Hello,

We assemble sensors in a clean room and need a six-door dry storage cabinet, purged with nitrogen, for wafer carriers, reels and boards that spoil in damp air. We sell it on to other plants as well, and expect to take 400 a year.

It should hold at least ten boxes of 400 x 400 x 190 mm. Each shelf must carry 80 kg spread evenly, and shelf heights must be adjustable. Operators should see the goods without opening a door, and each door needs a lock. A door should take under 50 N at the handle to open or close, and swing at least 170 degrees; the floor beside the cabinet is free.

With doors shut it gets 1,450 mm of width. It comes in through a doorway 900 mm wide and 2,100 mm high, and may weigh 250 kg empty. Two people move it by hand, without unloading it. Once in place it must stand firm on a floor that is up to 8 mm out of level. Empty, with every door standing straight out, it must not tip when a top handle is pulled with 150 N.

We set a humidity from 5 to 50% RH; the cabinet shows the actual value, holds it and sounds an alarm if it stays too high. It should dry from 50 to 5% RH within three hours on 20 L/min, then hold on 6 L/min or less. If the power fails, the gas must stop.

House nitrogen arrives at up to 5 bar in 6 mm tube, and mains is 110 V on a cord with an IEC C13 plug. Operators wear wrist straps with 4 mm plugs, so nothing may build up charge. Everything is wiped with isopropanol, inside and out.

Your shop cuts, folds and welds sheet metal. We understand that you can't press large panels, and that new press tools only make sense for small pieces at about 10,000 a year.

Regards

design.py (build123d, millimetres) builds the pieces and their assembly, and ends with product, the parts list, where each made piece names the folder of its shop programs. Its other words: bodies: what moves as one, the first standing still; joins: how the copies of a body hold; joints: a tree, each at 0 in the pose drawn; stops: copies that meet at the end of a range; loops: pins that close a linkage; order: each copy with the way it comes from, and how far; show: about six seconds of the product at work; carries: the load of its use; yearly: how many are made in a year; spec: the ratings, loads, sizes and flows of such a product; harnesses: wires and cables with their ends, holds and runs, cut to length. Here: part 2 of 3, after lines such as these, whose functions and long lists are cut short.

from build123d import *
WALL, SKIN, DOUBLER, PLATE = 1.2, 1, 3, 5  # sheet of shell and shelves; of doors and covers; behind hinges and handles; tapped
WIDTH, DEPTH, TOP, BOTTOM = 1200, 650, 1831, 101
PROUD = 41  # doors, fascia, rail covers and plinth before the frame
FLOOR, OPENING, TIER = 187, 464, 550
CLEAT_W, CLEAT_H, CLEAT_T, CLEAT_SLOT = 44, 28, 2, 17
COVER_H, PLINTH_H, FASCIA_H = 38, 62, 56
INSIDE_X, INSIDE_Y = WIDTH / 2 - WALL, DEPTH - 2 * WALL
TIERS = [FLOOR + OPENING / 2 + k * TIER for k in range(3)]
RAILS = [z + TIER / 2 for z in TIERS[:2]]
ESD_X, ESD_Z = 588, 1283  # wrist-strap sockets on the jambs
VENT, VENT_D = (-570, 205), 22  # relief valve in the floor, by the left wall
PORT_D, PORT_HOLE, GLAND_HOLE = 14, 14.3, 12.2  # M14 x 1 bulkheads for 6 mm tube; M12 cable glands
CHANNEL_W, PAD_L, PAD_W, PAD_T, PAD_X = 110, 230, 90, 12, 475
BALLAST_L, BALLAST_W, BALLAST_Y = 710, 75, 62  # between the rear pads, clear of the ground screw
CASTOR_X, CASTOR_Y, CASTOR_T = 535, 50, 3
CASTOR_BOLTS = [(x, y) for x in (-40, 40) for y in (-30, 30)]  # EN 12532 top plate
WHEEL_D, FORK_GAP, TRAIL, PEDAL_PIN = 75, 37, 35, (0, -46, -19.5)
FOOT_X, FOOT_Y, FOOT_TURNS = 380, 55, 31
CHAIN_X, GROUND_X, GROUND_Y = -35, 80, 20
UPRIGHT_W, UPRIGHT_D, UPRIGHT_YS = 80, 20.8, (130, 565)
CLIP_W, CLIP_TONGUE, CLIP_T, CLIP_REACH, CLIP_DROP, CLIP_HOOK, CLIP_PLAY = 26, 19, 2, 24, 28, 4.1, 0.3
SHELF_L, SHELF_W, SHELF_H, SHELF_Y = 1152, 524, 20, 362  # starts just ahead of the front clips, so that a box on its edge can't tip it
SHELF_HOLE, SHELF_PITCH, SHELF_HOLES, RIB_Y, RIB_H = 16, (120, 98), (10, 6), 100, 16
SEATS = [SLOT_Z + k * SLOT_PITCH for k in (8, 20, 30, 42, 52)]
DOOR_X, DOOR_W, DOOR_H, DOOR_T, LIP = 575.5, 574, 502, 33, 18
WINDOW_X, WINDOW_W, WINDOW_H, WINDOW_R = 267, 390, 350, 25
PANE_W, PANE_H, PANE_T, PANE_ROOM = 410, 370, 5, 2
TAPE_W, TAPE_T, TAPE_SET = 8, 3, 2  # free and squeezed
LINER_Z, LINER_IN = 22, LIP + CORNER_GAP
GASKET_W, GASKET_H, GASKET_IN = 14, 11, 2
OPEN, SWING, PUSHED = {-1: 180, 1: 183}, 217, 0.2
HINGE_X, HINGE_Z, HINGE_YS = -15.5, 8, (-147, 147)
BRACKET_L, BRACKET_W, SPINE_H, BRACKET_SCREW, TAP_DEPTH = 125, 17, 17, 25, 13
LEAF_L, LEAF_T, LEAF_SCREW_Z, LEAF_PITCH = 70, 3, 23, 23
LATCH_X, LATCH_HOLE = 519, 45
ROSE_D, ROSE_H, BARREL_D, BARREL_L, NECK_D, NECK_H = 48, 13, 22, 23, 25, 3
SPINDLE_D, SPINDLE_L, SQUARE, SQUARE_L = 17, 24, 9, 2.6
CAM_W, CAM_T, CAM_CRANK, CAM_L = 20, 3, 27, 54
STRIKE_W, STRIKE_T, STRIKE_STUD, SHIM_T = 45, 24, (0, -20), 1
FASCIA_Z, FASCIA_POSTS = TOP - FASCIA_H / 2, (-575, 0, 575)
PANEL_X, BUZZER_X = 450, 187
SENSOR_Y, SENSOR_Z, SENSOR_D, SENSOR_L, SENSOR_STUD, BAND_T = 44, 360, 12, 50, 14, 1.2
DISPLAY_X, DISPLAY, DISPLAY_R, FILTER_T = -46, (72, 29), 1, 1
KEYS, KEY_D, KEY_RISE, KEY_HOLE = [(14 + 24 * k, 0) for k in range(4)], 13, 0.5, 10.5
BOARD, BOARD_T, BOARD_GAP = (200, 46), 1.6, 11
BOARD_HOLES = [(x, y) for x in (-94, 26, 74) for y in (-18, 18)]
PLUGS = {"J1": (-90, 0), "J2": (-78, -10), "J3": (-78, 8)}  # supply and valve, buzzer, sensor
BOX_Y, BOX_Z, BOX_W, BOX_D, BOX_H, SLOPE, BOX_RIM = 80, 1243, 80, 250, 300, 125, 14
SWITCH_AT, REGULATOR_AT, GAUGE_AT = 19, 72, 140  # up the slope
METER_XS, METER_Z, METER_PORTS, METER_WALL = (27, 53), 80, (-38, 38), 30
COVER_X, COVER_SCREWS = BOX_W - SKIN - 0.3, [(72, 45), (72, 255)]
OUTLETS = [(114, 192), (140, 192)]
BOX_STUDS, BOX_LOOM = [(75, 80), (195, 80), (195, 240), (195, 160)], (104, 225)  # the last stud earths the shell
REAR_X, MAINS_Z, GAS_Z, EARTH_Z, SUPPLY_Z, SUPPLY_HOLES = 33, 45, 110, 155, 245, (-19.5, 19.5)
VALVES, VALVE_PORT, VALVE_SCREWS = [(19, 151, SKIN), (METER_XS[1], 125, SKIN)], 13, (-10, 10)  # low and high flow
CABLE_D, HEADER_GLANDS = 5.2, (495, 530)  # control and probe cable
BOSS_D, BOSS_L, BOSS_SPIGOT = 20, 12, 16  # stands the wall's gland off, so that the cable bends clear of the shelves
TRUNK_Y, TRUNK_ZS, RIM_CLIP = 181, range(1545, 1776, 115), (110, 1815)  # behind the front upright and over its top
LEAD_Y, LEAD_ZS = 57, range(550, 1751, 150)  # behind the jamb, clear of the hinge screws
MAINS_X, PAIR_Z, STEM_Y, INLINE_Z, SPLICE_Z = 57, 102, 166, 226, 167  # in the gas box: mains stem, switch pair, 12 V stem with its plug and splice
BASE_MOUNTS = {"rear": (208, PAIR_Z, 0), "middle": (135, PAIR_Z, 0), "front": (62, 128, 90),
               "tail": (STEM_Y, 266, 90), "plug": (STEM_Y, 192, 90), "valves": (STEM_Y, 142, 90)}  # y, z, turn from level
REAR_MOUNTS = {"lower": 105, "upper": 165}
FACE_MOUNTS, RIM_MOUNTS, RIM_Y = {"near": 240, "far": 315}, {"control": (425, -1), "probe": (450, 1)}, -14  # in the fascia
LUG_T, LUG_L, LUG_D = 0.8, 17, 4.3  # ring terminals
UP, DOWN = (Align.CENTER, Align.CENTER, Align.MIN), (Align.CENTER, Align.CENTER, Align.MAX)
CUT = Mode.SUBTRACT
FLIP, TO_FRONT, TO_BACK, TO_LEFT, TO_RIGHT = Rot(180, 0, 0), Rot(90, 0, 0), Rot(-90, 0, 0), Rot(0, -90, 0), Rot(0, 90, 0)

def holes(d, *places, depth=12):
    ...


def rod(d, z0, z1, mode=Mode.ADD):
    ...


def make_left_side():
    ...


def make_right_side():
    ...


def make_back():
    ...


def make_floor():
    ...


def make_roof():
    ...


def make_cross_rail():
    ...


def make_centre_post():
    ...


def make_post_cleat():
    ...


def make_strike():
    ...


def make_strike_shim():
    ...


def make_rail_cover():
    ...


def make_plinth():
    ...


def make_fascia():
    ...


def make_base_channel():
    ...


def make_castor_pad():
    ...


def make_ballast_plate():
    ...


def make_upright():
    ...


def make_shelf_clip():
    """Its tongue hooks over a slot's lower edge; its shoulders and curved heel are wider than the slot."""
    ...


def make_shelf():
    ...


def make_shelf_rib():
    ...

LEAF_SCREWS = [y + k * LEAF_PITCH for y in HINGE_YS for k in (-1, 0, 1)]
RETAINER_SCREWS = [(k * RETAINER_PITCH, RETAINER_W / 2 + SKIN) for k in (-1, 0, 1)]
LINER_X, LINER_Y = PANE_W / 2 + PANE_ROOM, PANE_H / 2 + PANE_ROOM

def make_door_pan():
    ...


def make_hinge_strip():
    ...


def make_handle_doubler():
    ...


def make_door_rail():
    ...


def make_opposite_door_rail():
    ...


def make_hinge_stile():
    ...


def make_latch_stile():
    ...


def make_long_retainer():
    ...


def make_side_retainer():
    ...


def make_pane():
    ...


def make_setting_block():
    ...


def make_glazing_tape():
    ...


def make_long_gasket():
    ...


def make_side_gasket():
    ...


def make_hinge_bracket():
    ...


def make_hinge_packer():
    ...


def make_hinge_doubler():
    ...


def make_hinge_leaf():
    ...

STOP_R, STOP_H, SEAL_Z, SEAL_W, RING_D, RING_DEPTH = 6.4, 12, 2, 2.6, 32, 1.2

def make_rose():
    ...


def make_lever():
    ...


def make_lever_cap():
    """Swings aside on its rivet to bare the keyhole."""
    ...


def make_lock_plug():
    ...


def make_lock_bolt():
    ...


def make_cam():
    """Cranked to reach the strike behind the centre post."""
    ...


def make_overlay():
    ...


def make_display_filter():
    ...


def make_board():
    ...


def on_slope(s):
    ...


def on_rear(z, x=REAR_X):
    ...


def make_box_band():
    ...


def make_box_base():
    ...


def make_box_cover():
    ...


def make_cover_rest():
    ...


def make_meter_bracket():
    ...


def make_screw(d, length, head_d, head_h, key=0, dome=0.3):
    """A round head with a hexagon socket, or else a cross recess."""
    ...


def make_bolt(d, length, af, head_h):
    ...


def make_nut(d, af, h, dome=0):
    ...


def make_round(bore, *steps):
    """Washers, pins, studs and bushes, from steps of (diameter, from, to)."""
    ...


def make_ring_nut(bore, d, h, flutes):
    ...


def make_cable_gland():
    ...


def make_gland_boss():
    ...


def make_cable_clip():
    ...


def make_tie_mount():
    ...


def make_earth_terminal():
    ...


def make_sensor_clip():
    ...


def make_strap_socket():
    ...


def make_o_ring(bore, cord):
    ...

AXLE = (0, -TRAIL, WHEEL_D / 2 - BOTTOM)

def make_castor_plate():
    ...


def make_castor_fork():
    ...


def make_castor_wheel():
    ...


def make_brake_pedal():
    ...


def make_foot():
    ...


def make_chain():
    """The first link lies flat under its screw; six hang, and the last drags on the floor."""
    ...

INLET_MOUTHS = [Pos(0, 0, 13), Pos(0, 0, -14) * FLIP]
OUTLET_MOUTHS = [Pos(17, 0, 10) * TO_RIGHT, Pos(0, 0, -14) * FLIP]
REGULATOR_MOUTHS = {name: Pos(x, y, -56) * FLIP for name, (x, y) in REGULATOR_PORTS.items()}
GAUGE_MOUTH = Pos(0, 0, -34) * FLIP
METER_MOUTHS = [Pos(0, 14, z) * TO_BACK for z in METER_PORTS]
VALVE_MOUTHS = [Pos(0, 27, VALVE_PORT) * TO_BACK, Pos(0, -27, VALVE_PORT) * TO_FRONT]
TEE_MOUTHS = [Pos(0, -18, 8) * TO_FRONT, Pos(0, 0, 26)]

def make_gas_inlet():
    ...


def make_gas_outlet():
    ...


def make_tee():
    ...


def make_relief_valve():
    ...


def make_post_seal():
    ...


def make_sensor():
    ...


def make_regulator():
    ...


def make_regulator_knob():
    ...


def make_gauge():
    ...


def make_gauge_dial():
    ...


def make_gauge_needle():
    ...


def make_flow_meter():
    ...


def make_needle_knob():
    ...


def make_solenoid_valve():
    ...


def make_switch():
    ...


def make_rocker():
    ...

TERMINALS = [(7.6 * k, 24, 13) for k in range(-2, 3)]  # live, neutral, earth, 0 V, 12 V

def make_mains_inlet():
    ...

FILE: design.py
def make_power_supply():
    with BuildPart() as supply:
        Box(51, 62.5, 28, align=UP)
        with Locations((0, 25, 13)):
            Box(51, 14, 15, align=UP, mode=CUT)
        with Locations(*TERMINALS):
            rod(5, 0, 2)
        holes(3, *[(0, y) for y in SUPPLY_HOLES])
    return supply.part


def make_buzzer_lens():
    with BuildPart() as lens:
        rod(27, 4, 22)
        fillet(lens.edges().sort_by(Axis.Z)[-1], 3)
        with Locations((0, 0, 22)), PolarLocations(5, 4):  # sound slots
            Box(5, 2, 4, mode=CUT)
    return lens.part


def make_key():
    with BuildPart() as body:
        Box(12, 12, 3.5, align=UP)
        rod(6.9, 1, 3.5, CUT)
    return body.part


def make_cable_tie():
    with BuildPart() as tie:
        with BuildSketch():
            SlotOverall(14.1, 8, rotation=90)
            with Locations((0, -8)):
                Rectangle(4.5, 4)
            SlotOverall(12.1, 6, rotation=90, mode=CUT)
        extrude(amount=1.25, both=True)
    return tie.part


def make_tube(*stations):
    """6 x 4 tube through (point, heading) stations, two bends between each pair, straight for its first and last 8."""
    points, headings = zip(*[(Vector(p), Vector(h).normalized()) for p, h in stations])
    with BuildPart() as tube:
        with BuildLine() as path:
            Line(points[0] - headings[0] * 8, points[0])
            for a, b, u, v in zip(points, points[1:], headings, headings[1:]):
                span, lean = (b - a).dot(b - a), (b - a).dot(u + v)
                reach = span / (lean + (lean**2 + 2 * span * (1 - u.dot(v))) ** 0.5)
                bend = TangentArc(a, (a + b + (u - v) * reach) / 2, tangent=u)
                TangentArc(bend @ 1, b, tangent=bend % 1)
            Line(points[-1], points[-1] + headings[-1] * 8)
        with BuildSketch(Plane(points[0] - headings[0] * 8, z_dir=headings[0])):
            Circle(3)
            Circle(2, mode=CUT)
        sweep(path=path.wire())
    return tube.part


# ---- Places

def point(place, *xyz):
    return (place * Pos(*xyz)).position


def way(place, x=0, y=0, z=1):
    return point(place, x, y, z) - place.position


def out_of(mouth):
    return mouth.position, way(mouth)


def into(mouth):
    return mouth.position, -way(mouth)


def on_wall(y, z):
    """Inside the right wall, x to the front and y up."""
    return Plane((INSIDE_X, y, z), (0, -1, 0), (-1, 0, 0)).location


FACE_UP = Rot(0, 180, 0)
CHANNELS = [Pos(0, WALL, BOTTOM), Pos(0, INSIDE_Y - WALL, BOTTOM) * Rot(0, 0, 180)]
CASTORS = [c * Pos(s * CASTOR_X, CASTOR_Y) for c in CHANNELS for s in (-1, 1)]
FEET = [c * Pos(s * FOOT_X, FOOT_Y) for c in CHANNELS for s in (-1, 1)]
CHAIN = CHANNELS[1] * Pos(CHAIN_X, GROUND_Y, -5.2)
UPRIGHTS = [Pos(s * (INSIDE_X - UPRIGHT_D), y) * Rot(0, 0, 90 * s) for s in (-1, 1) for y in UPRIGHT_YS] + [Pos(0, INSIDE_Y - UPRIGHT_D) * Rot(0, 0, 180)]
SHELVES = [Pos(0, SHELF_Y, z + CLIP_T + SHELF_H) * FLIP for z in SEATS]
POSTS = [Pos(0, 0, z) * TO_BACK for z in TIERS]
POST_ENDS = [Pos(0, 0, z) * Rot(0, a, 0) * Pos(0, 0, -OPENING / 2) for z in TIERS for a in (0, 180)]
POST_STUDS = [end * Pos(0, WALL, CLEAT_SLOT) * TO_BACK for end in POST_ENDS]
STRIKE_STUDS = [post * Pos(*STRIKE_STUD, WALL) for post in POSTS]
STRAP_SOCKETS = [Pos(s * ESD_X, 0, ESD_Z) * TO_FRONT for s in (-1, 1)]

HANDS = [-1] * 3 + [1] * 3  # doors 1 to 3 hinge on the left, from the bottom up
SHUT = [Plane((s * DOOR_X, -PROUD, z), (-s, 0, 0), (0, 1, 0)).location for s, z in zip(HANDS, TIERS * 2)]
DOORS = [shut * Pos(HINGE_X, 0, HINGE_Z) * Rot(0, OPEN[s], 0) * Pos(-HINGE_X, 0, -HINGE_Z) for s, shut in zip(HANDS, SHUT)]
WINDOWS = [door * Pos(WINDOW_X, 0) for door in DOORS]
LIPS = [door * Pos(DOOR_W / 2, 0, DOOR_T) for door in DOORS]
HANDLES = [door * Pos(LATCH_X, 0) * FACE_UP for door in DOORS]
CAM_SEATS = [handle * Pos(0, 0, -SPINDLE_L - CAM_T) * FLIP for handle in HANDLES]
DOUBLERS = [shut * Pos(HINGE_X, y, PROUD + WALL + DOUBLER) for shut in SHUT for y in HINGE_YS]
BRACKET_SEATS = [plate * Pos(0, s * BRACKET_SCREW, DOUBLER) for plate in DOUBLERS for s in (-1, 1)]
BRACKETS = [shut * Pos(HINGE_X, y, PROUD) * FACE_UP for shut in SHUT for y in HINGE_YS]
LEAVES = [door * Pos(0, y, HINGE_Z) * TO_LEFT for door in DOORS for y in HINGE_YS]

FASCIA = Pos(0, -PROUD, FASCIA_Z) * TO_FRONT
PANEL, BUZZER = FASCIA * Pos(PANEL_X, 0), FASCIA * Pos(BUZZER_X, 0)
PCB = PANEL * Pos(0, 0, -SKIN - BOARD_GAP - BOARD_T)
SENSOR_CLIP = on_wall(SENSOR_Y, SENSOR_Z)
SENSOR = Pos(point(SENSOR_CLIP, 0, 0, SENSOR_D / 2 + BAND_T))
LEAD_CLIPS = [on_wall(LEAD_Y, z) for z in LEAD_ZS]
TRUNK_CLIPS = [*[on_wall(TRUNK_Y, z) for z in TRUNK_ZS], on_wall(*RIM_CLIP) * Pos(0, 0, WALL) * Rot(0, 0, -90)]
RELIEF = Pos(*VENT, FLOOR)

GAS_BOX = Pos(WIDTH / 2, BOX_Y, BOX_Z)
SWITCH, REGULATOR, GAUGE = (GAS_BOX * on_slope(s) for s in (SWITCH_AT, REGULATOR_AT, GAUGE_AT))
MAINS, GAS_INLET = (GAS_BOX * on_rear(z) for z in (MAINS_Z, GAS_Z))
EARTH, SUPPLY = (GAS_BOX * on_rear(z) * Pos(0, 0, -SKIN) * FACE_UP for z in (EARTH_Z, SUPPLY_Z))
METERS = [GAS_BOX * Pos(x, METER_WALL, METER_Z) for x in METER_XS]
NEEDLES = [meter * Pos(0, -26, METER_PORTS[0]) * TO_FRONT for meter in METERS]
SOLENOIDS = [GAS_BOX * Pos(at) for at in VALVES]
TEE = SOLENOIDS[1] * VALVE_MOUTHS[0]
ELBOWS = [GAS_BOX * Pos(SKIN, y, z) * TO_RIGHT for y, z in OUTLETS]
STUDS = [GAS_BOX * Pos(0, y, z) * TO_RIGHT for y, z in BOX_STUDS]
# The mains earth lies first, under a nut of its own; then the leads to supply and shell; the last ring is on the shell's stud
LUGS = [stud * Pos(0, 0, z) * Rot(0, 0, a) for stud, z, a in ((EARTH, 0, 120), (EARTH, 6.1, -90), (EARTH, 6.1 + LUG_T, 60), (STUDS[3], SKIN, 30))]
EARTH_SEATS = [LUGS[k] * Pos(0, 0, LUG_T) for k in (0, 2, 3)]
MOUNTS = {name: GAS_BOX * Pos(SKIN, y, z) * TO_RIGHT * Rot(0, 0, a) for name, (y, z, a) in BASE_MOUNTS.items()}
MOUNTS |= {name: GAS_BOX * on_rear(z, MAINS_X) * Pos(0, 0, -SKIN) * FACE_UP for name, z in REAR_MOUNTS.items()}
MOUNTS |= {name: FASCIA * Pos(x, PLUGS["J2"][1], -SKIN) * FLIP * Rot(0, 0, 90) for name, x in FACE_MOUNTS.items()}
MOUNTS |= {name: Plane((x, RIM_Y, FASCIA_Z + s * (FASCIA_H / 2 - SKIN)), (0, 1, 0), (0, 0, -s)).location for name, (x, s) in RIM_MOUNTS.items()}
GLANDS = [GAS_BOX * Pos(BOSS_L, *BOX_LOOM) * TO_RIGHT, *[Pos(x, WALL, FASCIA_Z) * TO_BACK for x in HEADER_GLANDS]]
TIE = Pos(510, 185, 1385)
BULKHEAD_NUTS = [place * Pos(0, 0, -t) * FLIP for place, t in [(GAS_INLET, SKIN), *[(e, SKIN + WALL) for e in ELBOWS]]]
BULKHEAD_NUTS += [meter * Pos(0, SKIN, z) * TO_BACK for meter in METERS for z in METER_PORTS]

# Each tube: the copies that grip its ends, and its course
TUBES = {
    "Inlet tube": (["Gas inlet-1", "Regulator-1"], [out_of(GAS_INLET * INLET_MOUTHS[1]), into(REGULATOR * REGULATOR_MOUTHS["in"])]),
    "Gauge tube": (["Regulator-1", "Gauge-1"], [out_of(REGULATOR * REGULATOR_MOUTHS["gauge"]), into(GAUGE * GAUGE_MOUTH)]),
    "Feed tube": (["Regulator-1", "Tee-1"], [out_of(REGULATOR * REGULATOR_MOUTHS["out"]), into(TEE * TEE_MOUTHS[0])]),
    "Link tube": (["Tee-1", "Solenoid valve-1"], [out_of(TEE * TEE_MOUTHS[1]), into(SOLENOIDS[0] * VALVE_MOUTHS[0])]),
    "Low feed tube": (["Solenoid valve-1", "Low flow meter-1"], [out_of(SOLENOIDS[0] * VALVE_MOUTHS[1]), into(METERS[0] * METER_MOUTHS[0])]),
    "High feed tube": (["Solenoid valve-2", "High flow meter-1"], [out_of(SOLENOIDS[1] * VALVE_MOUTHS[1]), into(METERS[1] * METER_MOUTHS[0])]),
    "Low flow tube": (["Low flow meter-1", "Gas outlet-1"], [out_of(METERS[0] * METER_MOUTHS[1]), into(ELBOWS[0] * OUTLET_MOUTHS[0])]),
    "High flow tube": (["High flow meter-1", "Gas outlet-2"], [out_of(METERS[1] * METER_MOUTHS[1]), into(ELBOWS[1] * OUTLET_MOUTHS[0])]),
    "Low purge tube": (["Gas outlet-1"], [out_of(ELBOWS[0] * OUTLET_MOUTHS[1]), into(TIE * Pos(0, -3.05)), ((562, 136, 1316), (1, -0.3, -0.4))]),
    "High purge tube": (["Gas outlet-2"], [out_of(ELBOWS[1] * OUTLET_MOUTHS[1]), into(TIE * Pos(0, 3.05)), ((556, 165, 1316), (1, -0.2, -0.6))]),
}


# ---- Assembly

if __name__ == "__main__":
    rail, post, cover, channel, pad = make_cross_rail(), make_centre_post(), make_rail_cover(), make_base_channel(), make_castor_pad()
    upright, clip, shelf, rib = make_upright(), make_shelf_clip(), make_shelf(), make_shelf_rib()
    pan, strip, pane, tape = make_door_pan(), make_hinge_strip(), make_pane(), make_glazing_tape()
    door_rail, opposite_rail, hinge_stile, latch_stile = make_door_rail(), make_opposite_door_rail(), make_hinge_stile(), make_latch_stile()
    long_retainer, side_retainer, long_gasket, side_gasket = make_long_retainer(), make_side_retainer(), make_long_gasket(), make_side_gasket()
    bracket, leaf, rose, lever, cap, cam = make_hinge_bracket(), make_hinge_leaf(), make_rose(), make_lever(), make_lever_cap(), make_cam()
    plate, fork, wheel, pedal, foot = make_castor_plate(), make_castor_fork(), make_castor_wheel(), make_brake_pedal(), make_foot()
    meter, needle, elbow, key = make_flow_meter(), make_needle_knob(), make_gas_outlet(), make_key()
    plug, bolt, cleat, strike, block = make_lock_plug(), make_lock_bolt(), make_post_cleat(), make_strike(), make_setting_block()
    m3, m4, retainer_screw = make_screw(3, 4, 5.6, 2.4, dome=1.3), make_screw(4, 10, 7.6, 2.2, 2.5, 1.9), make_screw(4, 6, 8, 3.1, dome=1.8)
    cap_screw, large_washer, bob = make_screw(5, 12, 8.5, 5, 4), make_round(5.3, (15, 0, 1.2)), make_round(0, (5, 0, 5))
    packer, hinge_doubler, handle_doubler, lock_washer = make_hinge_packer(), make_hinge_doubler(), make_handle_doubler(), make_round(5.1, (9.2, 0, 1.2))
    assembly = Compound(children=[
        Pos(0, 0, FLOOR) * FACE_UP * make_floor(),  # Floor-1
        Pos(-WIDTH / 2, 0) * make_left_side(),  # Left side-1
        Pos(WIDTH / 2, 0) * make_right_side(),  # Right side-1
        Pos(0, INSIDE_Y, (TOP + BOTTOM) / 2) * TO_BACK * make_back(),  # Back-1
        Pos(0, 0, TOP) * FACE_UP * make_roof(),  # Roof-1
        *[Pos(0, 0, z) * TO_BACK * rail for z in RAILS],  # Cross rail
        *[Pos(0, -PROUD, z) * TO_BACK * cover for z in RAILS],  # Rail cover
        Pos(0, -PROUD, BOTTOM + PLINTH_H / 2) * TO_BACK * make_plinth(),  # Plinth-1
        *[p * post for p in POSTS],  # Centre post
        *[p * cleat for p in POST_ENDS],  # Post cleat
        *[p * make_post_seal() for p in POST_ENDS],  # Post seal
        *[p * make_round(0, (6.5, 0, 0.8), (5, 0, 12)) for p in POST_STUDS],  # Post stud
        *[p * Pos(0, 0, CLEAT_T) * make_round(5.3, (15, 0, 2)) for p in POST_STUDS],  # Post washer
        *[p * Pos(0, 0, CLEAT_T + 2) * make_nut(5, 8, 6.2) for p in POST_STUDS],  # Post nut
        *[p * Pos(0, 0, WALL) * make_strike_shim() for p in POSTS],  # Strike shim
        *[p * Pos(0, 0, WALL + SHIM_T) * strike for p in POSTS],  # Strike
        *[p * make_round(0, (6.5, 0, 0.8), (5, 0, 35)) for p in STRIKE_STUDS],  # Strike stud
        *[p * Pos(0, 0, SHIM_T + STRIKE_T) * large_washer for p in STRIKE_STUDS],  # Strike washer
        *[p * Pos(0, 0, SHIM_T + STRIKE_T + 1.2) * make_nut(5, 8, 6.2) for p in STRIKE_STUDS],  # Strike nut
        *[p * make_strap_socket() for p in STRAP_SOCKETS],  # Strap socket
        *[p * Pos(0, 0, -WALL) * FLIP * make_nut(8, 10, 2.5) for p in STRAP_SOCKETS],  # Socket nut

        *[p * channel for p in CHANNELS],  # Base channel
        *[p * Pos(s * PAD_X, 0, PLATE + PAD_T / 2) * Rot(0, 90 - 90 * s, 0) * pad for p in CHANNELS for s in (-1, 1)],  # Castor pad
        *[CHANNELS[1] * Pos(0, BALLAST_Y, PLATE + k * PAD_T) * make_ballast_plate() for k in range(4)],  # Ballast plate
        *[p * plate for p in CASTORS],  # Castor plate
        *[p * fork for p in CASTORS],  # Castor fork
        *[p * Pos(AXLE) * TO_RIGHT * wheel for p in CASTORS],  # Castor wheel
        *[p * Pos(PEDAL_PIN) * pedal for p in CASTORS[:2]],  # Brake pedal
        *[p * Pos(x, y, -CASTOR_T - 2) * make_round(8.1, (14.8, 0, 2)) for p in CASTORS for x, y in CASTOR_BOLTS],  # Castor washer
        *[p * Pos(x, y, -CASTOR_T - 2) * FLIP * make_bolt(8, 20, 13, 5.3) for p in CASTORS for x, y in CASTOR_BOLTS],  # Castor bolt
        *[p * Pos(0, 0, -BOTTOM) * foot for p in FEET],  # Levelling foot
        *[p * Pos(0, 0, -BOTTOM) * make_round(0, (58, 0, 6)) for p in FEET],  # Foot pad
        *[p * FLIP * make_nut(12, 18, 6) for p in FEET],  # Foot locknut
        CHAIN * make_chain(),  # Drag chain-1
        CHAIN * Pos(0, 0, 2) * make_round(4.3, (8, 0, 3.2)),  # Chain spacer-1
        CHAIN * FLIP * m4,  # Chain screw-1
        CHANNELS[1] * Pos(GROUND_X, GROUND_Y) * FLIP * make_round(5.3, (10, 0, 0.6)),  # Ground washer-1
        CHANNELS[1] * Pos(GROUND_X, GROUND_Y, -0.6) * FLIP * cap_screw,  # Ground screw-1
        RELIEF * make_relief_valve(),  # Relief valve-1
        RELIEF * Pos(0, 0, -WALL) * FLIP * make_nut(VENT_D, 27, 3),  # Relief nut-1

        *[p * Pos(0, 0, FLOOR) * TO_FRONT * Rot(0, 0, 90) * upright for p in UPRIGHTS],  # Upright
        *[p * Pos(0, 0, z) * clip for z in SEATS for p in UPRIGHTS],  # Shelf clip
        *[p * shelf for p in SHELVES],  # Shelf
        *[p * Pos(0, y, WALL) * rib for p in SHELVES for y in (-RIB_Y, RIB_Y)],  # Shelf rib

        *[p * pan for p in DOORS],  # Door pan
        *[p * Pos(SKIN, 0, LEAF_SCREW_Z) * TO_RIGHT * strip for p in DOORS],  # Hinge strip
        *[p * Pos(LATCH_X, 0, SKIN) * handle_doubler for p in DOORS],  # Handle doubler
        *[p * Pos(0, LINER_Y) * door_rail for p in WINDOWS],  # Door rail
        *[p * Rot(0, 0, 180) * Pos(0, LINER_Y) * opposite_rail for p in WINDOWS],  # Opposite door rail
        *[p * Rot(0, 0, 90) * Pos(0, LINER_X) * hinge_stile for p in WINDOWS],  # Hinge stile
        *[p * Rot(0, 0, -90) * Pos(0, LINER_X) * latch_stile for p in WINDOWS],  # Latch stile
        *[p * Pos(0, 0, z) * tape for p in WINDOWS for z in (SKIN, SKIN + TAPE_SET + PANE_T)],  # Glazing tape
        *[p * Pos(k * PANE_W / 4, -s * (PANE_H + PANE_ROOM) / 2, SKIN) * block for s, p in zip(HANDS, WINDOWS) for k in (-1, 1)],  # Setting block
        *[p * Pos(0, 0, SKIN + TAPE_SET) * pane for p in WINDOWS],  # Pane
        *[p * Rot(0, 0, a) * Pos(0, PANE_H / 2) * long_retainer for p in WINDOWS for a in (0, 180)],  # Long retainer
        *[p * Rot(0, 0, a) * Pos(0, PANE_W / 2) * side_retainer for p in WINDOWS for a in (90, 270)],  # Side retainer

        *[p * Rot(0, 0, 90 * k) * Pos(x, y + (PANE_H, PANE_W)[k % 2] / 2, LINER_Z + SKIN) * retainer_screw
          for p in WINDOWS for k in range(4) for x, y in RETAINER_SCREWS],  # Retainer screw
        *[p * Rot(0, 0, a) * Pos(0, GASKET_IN + (GASKET_W - DOOR_H) / 2) * long_gasket for p in LIPS for a in (0, 180)],  # Long gasket
        *[p * Rot(0, 0, a) * Pos(0, GASKET_IN + (GASKET_W - DOOR_W) / 2) * side_gasket for p in LIPS for a in (90, 270)],  # Side gasket

        *[p * bracket for p in BRACKETS],  # Hinge bracket
        *[p * Pos(0, 0, -DOUBLER) * packer for p in DOUBLERS],  # Hinge packer
        *[p * hinge_doubler for p in DOUBLERS],  # Hinge doubler
        *[p * lock_washer for p in BRACKET_SEATS],  # Bracket washer
        *[p * Pos(0, 0, 1.2) * make_bolt(5, 20, 8, 3.5) for p in BRACKET_SEATS],  # Bracket screw
        *[p * leaf for p in LEAVES],  # Hinge leaf
        *[p * Pos(-LEAF_T, y, LEAF_SCREW_Z) * TO_LEFT * m4 for p in DOORS for y in LEAF_SCREWS],  # Leaf screw

        *[p * Rot(0, 0, -45 - 45 * s) * rose for s, p in zip(HANDS, HANDLES)],  # Rose
        *[p * Pos(0, 0, -SKIN - DOUBLER) * FLIP * make_nut(BARREL_D, 27, 3) for p in HANDLES],  # Rose nut
        *[p * Pos(0, 0, SEAL_Z) * make_o_ring(SPINDLE_D, 2) for p in HANDLES],  # Spindle seal
        *[p * Pos(0, 0, RING_DEPTH / 2) * make_o_ring(RING_D, 1.5) for p in HANDLES],  # Rose seal
        *[p * lever for p in HANDLES],  # Lever
        *[p * cap for p in HANDLES],  # Lever cap
        *[p * plug for p in HANDLES],  # Lock plug
        *[p * bolt for p in HANDLES],  # Lock bolt
        *[p * Pos(0, 0, -SPINDLE_L) * make_round(SPINDLE_D + 0.2, (BARREL_D, 0, SPINDLE_L - BARREL_L)) for p in HANDLES],  # Wave washer
        *[p * Rot(0, 0, -90 * s) * cam for s, p in zip(HANDS, HANDLES)],  # Cam
        *[p * large_washer for p in CAM_SEATS],  # Cam washer
        *[p * Pos(0, 0, 1.2) * lock_washer for p in CAM_SEATS],  # Cam lock washer
        *[p * Pos(0, 0, 2.4) * make_screw(5, 12, 9.5, 3.7, dome=2) for p in CAM_SEATS],  # Cam screw

        FASCIA * FLIP * make_fascia(),  # Fascia-1
        *[FASCIA * Pos(x, 0, -PROUD) * make_round(5, (8, 0, PROUD - SKIN)) for x in FASCIA_POSTS],  # Fascia standoff
        *[FASCIA * Pos(x, 0, -PROUD - WALL) * FLIP * cap_screw for x in FASCIA_POSTS],  # Fascia screw
        PANEL * make_overlay(),  # Overlay-1
        PANEL * Pos(DISPLAY_X, 0, -SKIN) * FLIP * make_display_filter(),  # Display filter-1
        PCB * make_board(),  # Board-1
        *[PCB * Pos(x, y, BOARD_T) * make_round(3, (4.2, 0, BOARD_GAP + SKIN)) for x, y in BOARD_HOLES],  # Board standoff
        *[PCB * Pos(x, y) * FLIP * make_screw(3, 6, 5.6, 2.4, dome=1.3) for x, y in BOARD_HOLES],  # Board screw
        *[PCB * Pos(x, y, BOARD_T) * key for x, y in KEYS],  # Key switch
        *[PCB * Pos(x, y, BOARD_T) * make_round(0, (6.8, 1.3, 7), (KEY_HOLE - 0.8, 7, BOARD_GAP + SKIN + KEY_RISE - 0.1)) for x, y in KEYS],  # Key button
        BUZZER * make_round(0, (22, -30, 0), (29, 0, 4)),  # Buzzer-1
        BUZZER * make_buzzer_lens(),  # Buzzer lens-1
        BUZZER * Pos(0, 0, -SKIN) * FLIP * make_ring_nut(22, 30, 5, 8),  # Buzzer nut-1
        SENSOR * make_sensor(),  # Humidity sensor-1
        SENSOR_CLIP * make_sensor_clip(),  # Sensor clip-1
        SENSOR_CLIP * Pos(SENSOR_STUD, 0) * make_round(0, (5.5, 0, 0.8), (4, 0, 10)),  # Sensor stud-1
        SENSOR_CLIP * Pos(SENSOR_STUD, 0, 2 * BAND_T) * make_round(4.3, (9, 0, 0.8)),  # Sensor washer-1
        SENSOR_CLIP * Pos(SENSOR_STUD, 0, 2 * BAND_T + 0.8) * make_nut(4, 7, 5),  # Sensor nut-1
        *[p * make_cable_gland() for p in GLANDS],  # Cable gland
        *[p * Pos(0, 0, -WALL) * FLIP * make_nut(12, 15, 2.8) for p in GLANDS[1:]],  # Panel nut
        GLANDS[0] * make_gland_boss(),  # Gland boss-1
        *[p * make_cable_clip() for p in LEAD_CLIPS + TRUNK_CLIPS],  # Cable clip
        *[p * make_tie_mount() for p in MOUNTS.values()],  # Tie mount

        GAS_BOX * make_box_band(),  # Box band-1
        GAS_BOX * make_box_base(),  # Box base-1
        GAS_BOX * make_box_cover(),  # Box cover-1
        GAS_BOX * make_cover_rest(),  # Cover rest-1
        GAS_BOX * make_meter_bracket(),  # Meter bracket-1
        *[GAS_BOX * on_rear(z, x) * Pos(0, 0, SKIN) * make_round(3.2, (6, 0, 0.4)) for x, z in COVER_SCREWS],  # Cover washer
        *[GAS_BOX * on_rear(z, x) * Pos(0, 0, SKIN + 0.4) * m3 for x, z in COVER_SCREWS],  # Cover screw
        *[GAS_BOX * on_rear(z, x) * Pos(0, 0, -SKIN) * FLIP * make_round(3, (4.2, -0.9, 0), (6.3, 0, 1.5)) for x, z in COVER_SCREWS],  # Cover nut
        *[p * Pos(0, 0, -WALL) * make_round(0, (5, 0, 10)) for p in STUDS],  # Box stud
        *[p * Pos(0, 0, SKIN) * make_round(5.3, (10, 0, 1)) for p in STUDS[:3]],  # Box washer
        *[p * Pos(0, 0, SKIN + 1) * make_nut(5, 8, 4.7) for p in STUDS[:3]],  # Box nut
        EARTH * Pos(0, 0, -SKIN) * make_round(0, (5, 0, 16)),  # Earth stud-1
        *[p * make_earth_terminal() for p in LUGS],  # Earth terminal
        *[p * make_round(5.3, (10, 0, 0.6)) for p in EARTH_SEATS],  # Earth washer
        *[p * Pos(0, 0, 0.6) * make_nut(5, 8, 4.7) for p in EARTH_SEATS],  # Earth nut
        MAINS * make_mains_inlet(),  # Mains inlet-1
        SUPPLY * make_power_supply(),  # Power supply-1
        *[SUPPLY * Pos(0, y, -SKIN) * FLIP * m3 for y in SUPPLY_HOLES],  # Supply screw
        SWITCH * make_switch(),  # Power switch-1
        SWITCH * make_rocker(),  # Rocker-1
        GAS_INLET * make_gas_inlet(),  # Gas inlet-1
        REGULATOR * make_regulator(),  # Regulator-1
        REGULATOR * make_regulator_knob(),  # Regulator knob-1
        REGULATOR * make_ring_nut(30, 41, 7, 14),  # Regulator nut-1
        GAUGE * make_gauge(),  # Gauge-1
        GAUGE * make_gauge_dial(),  # Gauge dial-1
        GAUGE * make_gauge_needle(),  # Gauge needle-1
        GAUGE * make_round(0, (38, 2, 3)),  # Gauge window-1
        GAUGE * Pos(0, 0, -SKIN) * FLIP * make_ring_nut(40, 48, 5, 8),  # Gauge nut-1
        *[p * make_solenoid_valve() for p in SOLENOIDS],  # Solenoid valve
        *[p * make_round(0, (5, 18, 22), (8, 22, 40)) for p in SOLENOIDS],  # Valve plunger
        *[p * Pos(0, y, -SKIN) * FLIP * make_round(3.1, (6.2, 0, 0.8)) for p in SOLENOIDS for y in VALVE_SCREWS],  # Valve washer
        *[p * Pos(0, y, -SKIN - 0.8) * FLIP * make_screw(3, 6, 5.6, 2.4, dome=1.3) for p in SOLENOIDS for y in VALVE_SCREWS],  # Valve screw
        TEE * make_tee(),  # Tee-1
        METERS[0] * meter,  # Low flow meter-1
        METERS[1] * meter,  # High flow meter-1
        NEEDLES[0] * needle,  # Low flow knob-1
        NEEDLES[1] * needle,  # High flow knob-1
        METERS[0] * Pos(0, -13, -28) * bob,  # Low flow float-1
        METERS[1] * Pos(0, -13, -28) * bob,  # High flow float-1
        *[p * elbow for p in ELBOWS],  # Gas outlet
        *[p * make_nut(PORT_D, 17, 4) for p in BULKHEAD_NUTS],  # Bulkhead nut
        make_tube(*TUBES["Inlet tube"][1]),  # Inlet tube-1
        make_tube(*TUBES["Gauge tube"][1]),  # Gauge tube-1
        make_tube(*TUBES["Feed tube"][1]),  # Feed tube-1
        make_tube(*TUBES["Link tube"][1]),  # Link tube-1
        make_tube(*TUBES["Low feed tube"][1]),  # Low feed tube-1
        make_tube(*TUBES["High feed tube"][1]),  # High feed tube-1
        make_tube(*TUBES["Low flow tube"][1]),  # Low flow tube-1
        make_tube(*TUBES["High flow tube"][1]),  # High flow tube-1
        make_tube(*TUBES["Low purge tube"][1]),  # Low purge tube-1
        make_tube(*TUBES["High purge tube"][1]),  # High purge tube-1
        TIE * make_cable_tie(),  # Cable tie-1
    ])


# ---- Product

def of(name, k, each=1):
    """The copies of a piece that belong to door, hinge, shelf or castor k, counted from 0."""
    return [f"{name}-{k * each + i + 1}" for i in range(each)]


def every(name, count):
    return of(name, 0, count)


def made(names, material="stainless steel 304", finish="brushed stainless steel", **more):
    return {n: {"folder": n.lower().replace(" ", "_"), "material": material, "finish": finish, **more} for n in names.split(", ")}


def bought(names, what, finish="stainless steel", material="stainless steel 304", **more):
    return {n: {"bought": what, "finish": finish, "material": material, **more} for n in names.split(", ")}


def thread(male, d, pitch, z0, z1, *places):
    return [{"male": male, "d": d, "pitch": pitch, "from": point(p, 0, 0, z0), "to": point(p, 0, 0, z1)} for p in places or [Pos()]]


CASTOR = "heavy-duty swivel castor 75 x 32, antistatic polyamide wheel, plate 100 x 80, 250 kg, front pair with brake"
HINGE = "edge-mount cabinet hinge 125 x 17 x 41, chromed zinc, stainless pin 6"
HANDLE = "sealed locking L-handle M22 x 1.5, quarter turn, chromed zinc, with keyhole cover and two keys, keyed alike"
FOOT = "levelling foot M12 x 90, base 60, rubber pad, 500 kg"
KEY = "tactile switch 12 x 12 with round cap, surface mount, 2.6 N"
ALARM = "signal lamp 22 mm with buzzer, LED, 12 V 0.3 W, red, with leads"
ROCKER = "rocker switch 31 x 14, cut-out 28 x 11, 1-pole, 250 V 6 A, 4.8 mm tabs"
REDUCER = "panel pressure regulator 0.5 to 8 bar, locking knob, 6 mm push-in ports"
DIAL = "panel pressure gauge 40, 0 to 10 bar, 6 mm push-in port"
TWO_WAY = "solenoid valve 2/2, normally closed, 12 V DC 3 W, 2.8 mm tabs, 6 mm push-in ports"
PIECES = {
    **made("Floor, Left side, Right side, Back, Roof, Cross rail, Rail cover, Plinth, Centre post, Fascia, Base channel, Castor pad, Ballast plate"),
    **made("Upright, Shelf clip, Shelf, Shelf rib, Box band, Box base, Box cover, Meter bracket"),
    **made("Door pan, Hinge strip, Door rail, Opposite door rail, Hinge stile, Latch stile, Long retainer, Side retainer"),
    **made("Hinge packer, Hinge doubler, Handle doubler, Cover rest, Post cleat, Strike shim"),
    **made("Cam", "stainless steel 420"),
    **made("Strike", "acetal (POM)", "black plastic"),  # static-dissipative grade
    **made("Long gasket, Side gasket", "foam", "black rubber"),
    **made("Overlay", "PET", "#1b9be0 plastic", flexible=True),
    **made("Display filter", "PET", "#4a3a36 plastic"),
    **made("Board", "FR4", "green"),
    **bought("Hinge bracket", HINGE, "chrome", "zinc", grams=250, threads=thread(False, 5, 0.8, 0, TAP_DEPTH, Pos(0, -BRACKET_SCREW), Pos(0, BRACKET_SCREW))),
    **bought("Hinge leaf", HINGE, "chrome", "zinc", grams=125),
    **bought("Rose", HANDLE, "chrome", "zinc", grams=90, threads=thread(True, BARREL_D, 1.5, -NECK_H, -BARREL_L)),
    **bought("Lever", HANDLE, "chrome", "zinc", grams=190, threads=thread(False, 5, 0.8, 0, TAP_DEPTH, Pos(0, 0, -SPINDLE_L - SQUARE_L))),
    **bought("Lever cap", HANDLE, "chrome", "zinc", grams=20),
    **bought("Lock plug", HANDLE, "chrome", "zinc", grams=20),
    **bought("Lock bolt", HANDLE, grams=3),
    **bought("Spindle seal", HANDLE, "black rubber", "rubber NBR", grams=0.2),
    **bought("Wave washer", "wave spring washer 17 x 22 x 0.4, stainless, 80 N", grams=0.5),  # 1.5 high when free; a ring of its fitted height
    **bought("Setting block", "glazing setting block 40 x 8 x 2, EPDM 80 Shore A", "black rubber", "rubber EPDM", grams=0.8),
    **bought("Pane", f"toughened glass {PANE_W} x {PANE_H} x {PANE_T}, clear conductive coating on both faces", "clear", "glass", grams=1900),
    **bought("Glazing tape", "self-adhesive EPDM foam tape 8 x 3, carbon-filled, at most 10 Mohm cm, conductive adhesive", "black rubber", "foam", grams=6),
    **bought("Leaf screw, Chain screw", "ISO7380 M4x10"),
    **bought("Bracket screw", "ISO4017 M5x20"),
    **bought("Fascia screw, Ground screw", "ISO4762 M5x12"),
    **bought("Cover screw, Supply screw", "ISO7045 M3x4"),
    **bought("Board screw, Valve screw", "ISO7045 M3x6"),
    **bought("Cam screw", "ISO7045 M5x12"),
    **bought("Retainer screw", "ISO7045 M4x6"),
    **bought("Castor bolt", "ISO4017 M8x20"),
    **bought("Post nut, Strike nut", "ISO7040 M5"),
    **bought("Sensor nut", "ISO10511 M4"),
    **bought("Cover nut", "CLINCH M3"),
    **bought("Box nut, Earth nut", "ISO4032 M5"),
    **bought("Foot locknut", "ISO4035 M12"),
    **bought("Box washer", "ISO7089 M5"),
    **bought("Sensor washer", "ISO7089 M4"),
    **bought("Post washer", "heavy washer DIN 7349 M5, 5.3 x 15 x 2", grams=2.4),
    **bought("Cam washer, Strike washer", "large washer ISO 7093 M5, 5.3 x 15 x 1.2", grams=1.5),
    **bought("Rose seal", "ORING 32x1.5", "black rubber", "rubber NBR"),
    **bought("Post seal", "EPDM sponge cord 3.5, grey", "light grey plastic", "foam", grams=0.2),
    **bought("Valve washer", "spring lock washer M3, DIN 127 B, 3.1 x 6.2 x 0.8", grams=0.1),
    **bought("Cam lock washer, Bracket washer", "spring lock washer M5, DIN 127 B, 5.1 x 9.2 x 1.2", grams=0.4),
    **bought("Castor washer", "spring lock washer M8, DIN 127 B, 8.1 x 14.8 x 2", grams=1.8),
    **bought("Cover washer", "toothed lock washer DIN 6798 M3", grams=0.05),  # bonds the cover to earth
    **bought("Rose nut, Relief nut", "thin panel nut M22x1.5, hexagon 27, 3 thick, brass", "nickel", "brass", grams=6, threads=thread(False, 22, 1.5, 0, 3)),
    **bought("Panel nut", "thin panel nut M12x1.5, hexagon 15, 2.8 thick, brass", "nickel", "brass", grams=2.3, threads=thread(False, 12, 1.5, 0, 2.8)),
    **bought("Box stud", "STUD M5x10"),
    **bought("Earth stud", "STUD M5x16"),
    **bought("Post stud", "weld stud M5 x 12, ISO 13918 PT, stainless A2", grams=1.7, threads=thread(True, 5, 0.8, 2, 12)),
    **bought("Strike stud", "weld stud M5 x 35, ISO 13918 PT, stainless A2", grams=4.5, threads=thread(True, 5, 0.8, 2, 35)),
    **bought("Sensor stud", "weld stud M4 x 10, ISO 13918 PT, stainless A2", grams=1, threads=thread(True, 4, 0.7, 2, 10)),
    **bought("Bulkhead nut", "panel nut M14x1, hexagon 17, 4 thick, brass", "nickel", "brass", grams=3.3, threads=thread(False, PORT_D, 1, 0, 4)),
    **bought("Strap socket", "bare 4 mm earthing socket M8x0.75, closed end", "nickel", "brass", grams=9, threads=thread(True, 8, 0.75, 0, -14)),
    **bought("Socket nut", "thin panel nut M8x0.75, hexagon 10, 2.5 thick, brass", "nickel", "brass", grams=0.8, threads=thread(False, 8, 0.75, 0, 2.5)),
    **bought("Fascia standoff", "tapped weld stud M5, 8 x 40, ISO 13918 IT, stainless A2", grams=10, threads=thread(False, 5, 0.8, 0, 15)),
    **bought("Board standoff", "STANDOFF M3x12"),
    **bought("Castor plate", CASTOR, "zinc steel", "zinc steel", grams=280),
    **bought("Castor fork", CASTOR, "zinc steel", "zinc steel", grams=300),
    **bought("Castor wheel", CASTOR, "light grey plastic", "PA6", grams=130),
    **bought("Brake pedal", CASTOR, "zinc steel", "zinc steel", grams=45),
    **bought("Levelling foot", FOOT, "chrome", grams=190, threads=thread(True, 12, 1.75, 40, 130)),
    **bought("Foot pad", FOOT, "black rubber", "rubber NBR", grams=20),
    **bought("Drag chain", "antistatic link chain 2 x 16, 8 links, stainless", grams=8),
    **bought("Chain spacer", "spacer sleeve 4.3 x 8 x 3.2, stainless", grams=1),
    **bought("Key switch", KEY, "black plastic", "PA6", grams=0.9),
    **bought("Key button", KEY, "#8fd0f5 plastic", "acetal (POM)", grams=0.7),
    **bought("Buzzer", ALARM, "chrome", "PA6", grams=14, threads=thread(True, 22, 1.5, 0, -20)),
    **bought("Buzzer lens", ALARM, "#e01020 plastic", "PC", grams=4),
    **bought("Buzzer nut", "panel ring nut M22x1.5", "black plastic", "PA6", grams=2, threads=thread(False, 22, 1.5, 0, 5)),
    **bought("Humidity sensor", "plug-in humidity and temperature sensor probe 12 x 50, I2C, 5 V, 3% RH, 4-pin M8 socket", grams=20),
    **bought("Sensor clip", "nylon P-clip 12 mm, 10 wide, M4, black", "black plastic", "PA6", grams=0.95, flexible=True),
    **bought("Cable clip", "self-adhesive snap-in cable clip 19 x 19, for cable 5 to 5.5 mm, nylon", "light grey plastic", "PA6", grams=0.6),
    **bought("Tie mount", "self-adhesive cable tie mount 19 x 19, for ties to 3.6 mm, nylon", "white plastic", "PA6", grams=0.7),
    **bought("Gland boss", "weld boss M12x1.5, 20 x 12, spigot 16, stainless A2", grams=20, threads=thread(False, 12, 1.5, 0, -11)),
    **bought("Cable gland", "GLAND M12", "light grey plastic", "PA6"),
    **bought("Earth washer, Ground washer", "toothed lock washer DIN 6798 M5", grams=0.3),
    **bought("Earth terminal", "ring terminal M5, insulated, for AWG22 to 16", "tin", "copper", grams=0.6),
    **bought("Mains inlet", "IEC appliance inlet C14, 10 A, with fuse, snap-in, 1 mm panel", "black plastic", "PA6", grams=17),  # its T 1 A fuse is not drawn
    **bought("Power supply", "chassis power supply, 110 V AC to 12 V DC, 15 W", "aluminium", "aluminium", grams=130,
             threads=thread(False, 3, 0.5, 0, 4, *[Pos(0, y) for y in SUPPLY_HOLES])),
    **bought("Power switch", ROCKER, "black plastic", "PA6", grams=5),
    **bought("Rocker", ROCKER, "#f03010 plastic", "PC", grams=1),
    **bought("Gas inlet", "push-in bulkhead union M14x1, 6 mm tube, 10 bar", "nickel", "brass", grams=24, threads=thread(True, PORT_D, 1, 0, -12)),
    **bought("Gas outlet", "push-in bulkhead elbow M14x1, 6 mm tube, 10 bar", "nickel", "brass", grams=32, threads=thread(True, PORT_D, 1, 0, -12)),
    **bought("Relief valve", "one-way relief valve M22 with hooded inlet, opens at 12 Pa", grams=80, threads=thread(True, VENT_D, 1.5, 0, -22)),
    **bought("Tee", "push-in run tee with stem, 6 mm tube, 10 bar", "black plastic", "PBT-GF30", grams=6),
    **bought("Regulator", REDUCER, "black plastic", "aluminium", grams=180, threads=thread(True, 30, 1.5, -SKIN, 12)),
    **bought("Regulator knob", REDUCER, "black plastic", "acetal (POM)", grams=10),
    **bought("Regulator nut", "panel ring nut M30x1.5", "#ff3008 plastic", "acetal (POM)", grams=5, threads=thread(False, 30, 1.5, 0, 7)),
    **bought("Gauge", DIAL, grams=60, threads=thread(True, 40, 1, 0, -22)),
    **bought("Gauge dial", DIAL, "white paint", "aluminium", grams=3),
    **bought("Gauge needle", DIAL, "black paint", "aluminium", grams=0.2),
    **bought("Gauge window", DIAL, "clear", "PC", grams=1.4),
    **bought("Gauge nut", "panel ring nut M40x1", "black plastic", "PA6", grams=3, threads=thread(False, 40, 1, 0, 5)),
    **bought("Solenoid valve", TWO_WAY, "black plastic", "aluminium", grams=120, threads=thread(False, 3, 0.5, 0, 6, *[Pos(0, y) for y in VALVE_SCREWS])),
    **bought("Valve plunger", TWO_WAY, grams=8),
    **bought(", ".join(TUBES), "antistatic polyurethane hose 6 x 4, 10 bar", "black plastic", "TPU", flexible=True),
    **bought("Cable tie", "cable tie 2.5 x 100, nylon, 80 N", "white plastic", "PA6", grams=0.2, flexible=True),
}
for flow, span in (("Low", "0.5 to 5"), ("High", "5 to 50")):
    unit = f"acrylic panel flow meter with needle valve, {span} L/min, 6 mm push-in ports"
    PIECES |= bought(f"{flow} flow meter", unit, "clear", "acrylic", grams=95, threads=thread(True, PORT_D, 1, -14, -2, *METER_MOUTHS))
    PIECES |= bought(f"{flow} flow knob, {flow} flow float", unit, "black plastic", "ABS")

bodies, joints, stops, loops, joins = {"frame": []}, [], [], [], []


def joint(name, copies, place, kind="hinge", on="frame", **more):
    """A body that turns about, or slides along, the z of its place."""
    bodies[name] = copies
    joints.append({"name": name, "type": kind, "on": on, "moves": name, "at": place.position, "axis": way(place), **more})


def join(how, host, *copies):
    joins.extend([copy, host, how] for copy in copies)


def put(copies, direction=None, travel=60, **more):
    return {"put": copies if isinstance(copies, list) else copies.split(", "), **({"from": direction, "travel": travel} if direction else {}), **more}


def group(name, *steps):
    return {"group": name, "steps": steps}


ABOVE, BELOW, FRONT, BEHIND, LEFT, RIGHT = (0, 0, 1), (0, 0, -1), (0, -1, 0), (0, 1, 0), (-1, 0, 0), (1, 0, 0)
OUT = (0, -150, 0)  # through a door opening
SIDES = {-1: "Left side-1", 1: "Right side-1"}

# Seams and folded corners of shell and doors are welded gas-tight and dressed flush, and all cut edges deburred; no beads are drawn
# Screws and bulkheads that pass the shell or a door are set in anaerobic sealant, which also locks them; it is not listed
# "press" on nuts, studs and standoffs is self-clinching, with hardened stainless parts
for k, name in enumerate(SIDES.values()):
    join("weld", name, "Floor-1", "Roof-1", "Back-1", "Plinth-1", *every("Cross rail", 2), *every("Rail cover", 2), *of("Upright", k, 2), *of("Hinge doubler", k, 6))
    join("weld", f"Cross rail-{k + 1}", f"Rail cover-{k + 1}")
    join("weld", f"Base channel-{k + 1}", "Floor-1", *of("Castor pad", k, 2))
join("weld", "Back-1", "Floor-1", "Roof-1", "Upright-5")
join("weld", "Floor-1", "Plinth-1")
for below, plate in zip(["Base channel-2", *every("Ballast plate", 3)], every("Ballast plate", 4)):
    join("weld", below, plate)
join("press", SIDES[1], *every("Box stud", 4))
join("weld", SIDES[1], "Sensor stud-1", "Gland boss-1")
for k, host in enumerate(["Floor-1", "Cross rail-1", "Cross rail-1", "Cross rail-2", "Cross rail-2", "Roof-1"]):
    join("weld", host, *of("Post cleat", k))
    join("glue", *of("Post cleat", k), *of("Post seal", k))
order = [
    put("Floor-1"),
    *[group(f"channel {k}", put(of("Base channel", k)), put(of("Castor pad", k, 2), ABOVE, 100),
            *[put(of("Ballast plate", i), ABOVE, 100) for i in range(4 * k)]) for k in range(2)],
    put("@channel 0", BELOW, 100), put("@channel 1", BELOW, 100),
    group("back", put("Back-1"), put("Upright-5", FRONT)), put("@back", BEHIND),
    *[group(f"doubler {h}", put(of("Hinge doubler", h)), put(of("Hinge packer", h), FRONT)) for h in range(12)],
    group("left", put(SIDES[-1]), *[put(f"@doubler {h}", path=[(0, 30, 0), (80, 0, 0)]) for h in range(6)], put(of("Upright", 0, 2), RIGHT)),
    group("right", put(SIDES[1]), *[put(f"@doubler {h}", path=[(0, 30, 0), (-80, 0, 0)]) for h in range(6, 12)],
          put([*every("Box stud", 4), "Sensor stud-1"], LEFT), put("Gland boss-1", RIGHT), put(of("Upright", 1, 2), LEFT)),
    put("@left", LEFT, 100), put("@right", RIGHT, 100),
    put("Roof-1", ABOVE, 100), put(every("Cross rail", 2), FRONT), put(every("Post cleat", 6), FRONT), put([*every("Rail cover", 2), "Plinth-1"], FRONT),
]

# Running gear
for k, place in enumerate(CASTORS):
    joint(f"swivel {k + 1}", of("Castor fork", k), place)
    joint(f"wheel {k + 1}", of("Castor wheel", k), place * Pos(AXLE) * TO_RIGHT, on=f"swivel {k + 1}")
    if brake := of("Brake pedal", k) * (k < 2):
        joint(f"brake {k + 1}", brake, place * Pos(PEDAL_PIN) * TO_RIGHT, on=f"swivel {k + 1}", range=[0, 8], holds_by=brake + of("Castor fork", k))
    lock = of("Foot locknut", k) + of("Base channel", k // 2)
    joint(f"foot {k + 1}", of("Levelling foot", k) + of("Foot pad", k), FEET[k], "screw", pitch=1.75, range=[-6 * 360, FOOT_TURNS * 360],
          after={f"locknut {k + 1}": -FOOT_TURNS * 360}, holds_by=lock)  # the levelling travel; turned further, it screws right out
    joint(f"locknut {k + 1}", lock[:1], FEET[k], "screw", on=f"foot {k + 1}", pitch=1.75, range=[-FOOT_TURNS * 360, 0], holds_by=lock)
    order += [put(of("Castor plate", k) + of("Castor fork", k) + of("Castor wheel", k) + brake, BELOW),
              put(of("Castor washer", k, 4), BELOW, 20), put(of("Castor bolt", k, 4), BELOW, 25),
              group(f"foot {k}", put(of("Levelling foot", k) + of("Foot pad", k)), put(of("Foot locknut", k), ABOVE)), put(f"@foot {k}", BELOW)]
order += [put("Chain spacer-1, Ground washer-1", BELOW), put("Drag chain-1", BELOW), put("Chain screw-1, Ground screw-1", BELOW, 120),
          put("Relief valve-1", path=[(0, 0, 40), (100, 0, 0), (0, -DEPTH / 2, 0)]), put("Relief nut-1", BELOW),
          put(every("Strap socket", 2), FRONT), *[put(of("Socket nut", k), path=[(0, 40, 0), (-100 * s, 0, 100), OUT]) for k, s in enumerate(SIDES)]]

# Probe and cable ways
CABLE_CLIPS = every("Cable clip", len(LEAD_CLIPS + TRUNK_CLIPS))
TIE_MOUNTS = dict(zip(MOUNTS, every("Tie mount", len(MOUNTS))))
ON_BASE, ON_REAR, ON_FASCIA = ([TIE_MOUNTS[name] for name in names] for names in (BASE_MOUNTS, REAR_MOUNTS, FACE_MOUNTS | RIM_MOUNTS))
join("glue", SIDES[1], *CABLE_CLIPS[:-1])
join("glue", "Roof-1", CABLE_CLIPS[-1])
join("glue", "Box base-1", *ON_BASE, *ON_REAR)
join("glue", "Fascia-1", *ON_FASCIA)
join("clamp", "Sensor clip-1", "Humidity sensor-1")
order += [group("probe", put("Humidity sensor-1"), put("Sensor clip-1", ABOVE)), put("@probe", LEFT), put("Sensor washer-1", LEFT), put("Sensor nut-1", LEFT),
          put("Cable gland-1", RIGHT), put(every("Cable gland", 3)[1:], path=[(0, 40, 0), (0, 0, -120), OUT]),
          put(every("Panel nut", 2), FRONT), put(CABLE_CLIPS, LEFT)]

# Fascia and controller
join("weld", "Fascia-1", *every("Fascia standoff", 3))
join("press", "Fascia-1", *every("Board standoff", 6))
join("glue", "Fascia-1", "Overlay-1", "Display filter-1")
join("solder", "Board-1", *every("Key switch", 4))
for k, (x, y) in enumerate(KEYS):
    joint(f"key {k + 1}", of("Key button", k), PANEL * Pos(x, y) * FLIP, "slide", range=[0, 0.3])
order += [
    group("fascia", put("Fascia-1"), put(every("Fascia standoff", 3) + every("Board standoff", 6), BEHIND), put("Display filter-1", BEHIND), put("Overlay-1", FRONT),
          group("board", put("Board-1"), *[put(of("Key switch", k) + of("Key button", k), FRONT) for k in range(4)]),
          put("@board", BEHIND), put(every("Board screw", 6), BEHIND), put("Buzzer-1, Buzzer lens-1", FRONT), put("Buzzer nut-1", BEHIND), put(ON_FASCIA, BEHIND)),
    put("@fascia", FRONT), *[put(of("Fascia screw", k), path=[(0, 35, 0), (0, 0, -120), (-x / 2, 0, 0), OUT]) for k, x in enumerate(FASCIA_POSTS)],
]

# Gas box
join("weld", "Box base-1", "Box band-1", "Meter bracket-1")
join("weld", "Box band-1", "Cover rest-1")
join("press", "Box base-1", "Earth stud-1", *every("Cover nut", 2))
join("snap", "Box base-1", "Mains inlet-1")
join("snap", "Box band-1", "Power switch-1")
join("crimp", "Gauge-1", "Gauge dial-1", "Gauge window-1")  # as its maker fixes them
join("press", "Solenoid valve-2", "Tee-1")  # stem and tubes are held by push-in collets and can be released
for name, (ends, _) in TUBES.items():
    join("press", f"{name}-1", *ends)
joins += [["Cable tie-1", f"{flow} purge tube-1", "tie"] for flow in ("Low", "High")]
joint("power", ["Rocker-1"], SWITCH * TO_BACK, range=[0, 20], holds_by=["Rocker-1", "Power switch-1"])
joint("pressure", ["Regulator knob-1"], REGULATOR, holds_by=["Regulator knob-1", "Regulator-1"])  # pulled to unlock, several turns between stops
for k, (flow, place) in enumerate(zip(("Low", "High"), NEEDLES)):
    joint(f"{flow.lower()} valve", of("Valve plunger", k), SOLENOIDS[k], "slide", range=[0, 2])  # the coil lifts it, its own spring shuts it
    joint(f"{flow.lower()} flow", [f"{flow} flow knob-1"], place, holds_by=[f"{flow} flow knob-1", f"{flow} flow meter-1"])  # screws a needle to its seat
    joint(f"{flow.lower()} float", [f"{flow} flow float-1"], place * TO_BACK * Pos(0, 13, 10), "slide", range=[0, 64], holds_by="load")
joint("gauge", ["Gauge needle-1"], GAUGE * FLIP, range=[0, 270], holds_by="load")
SLANT = way(GAUGE)
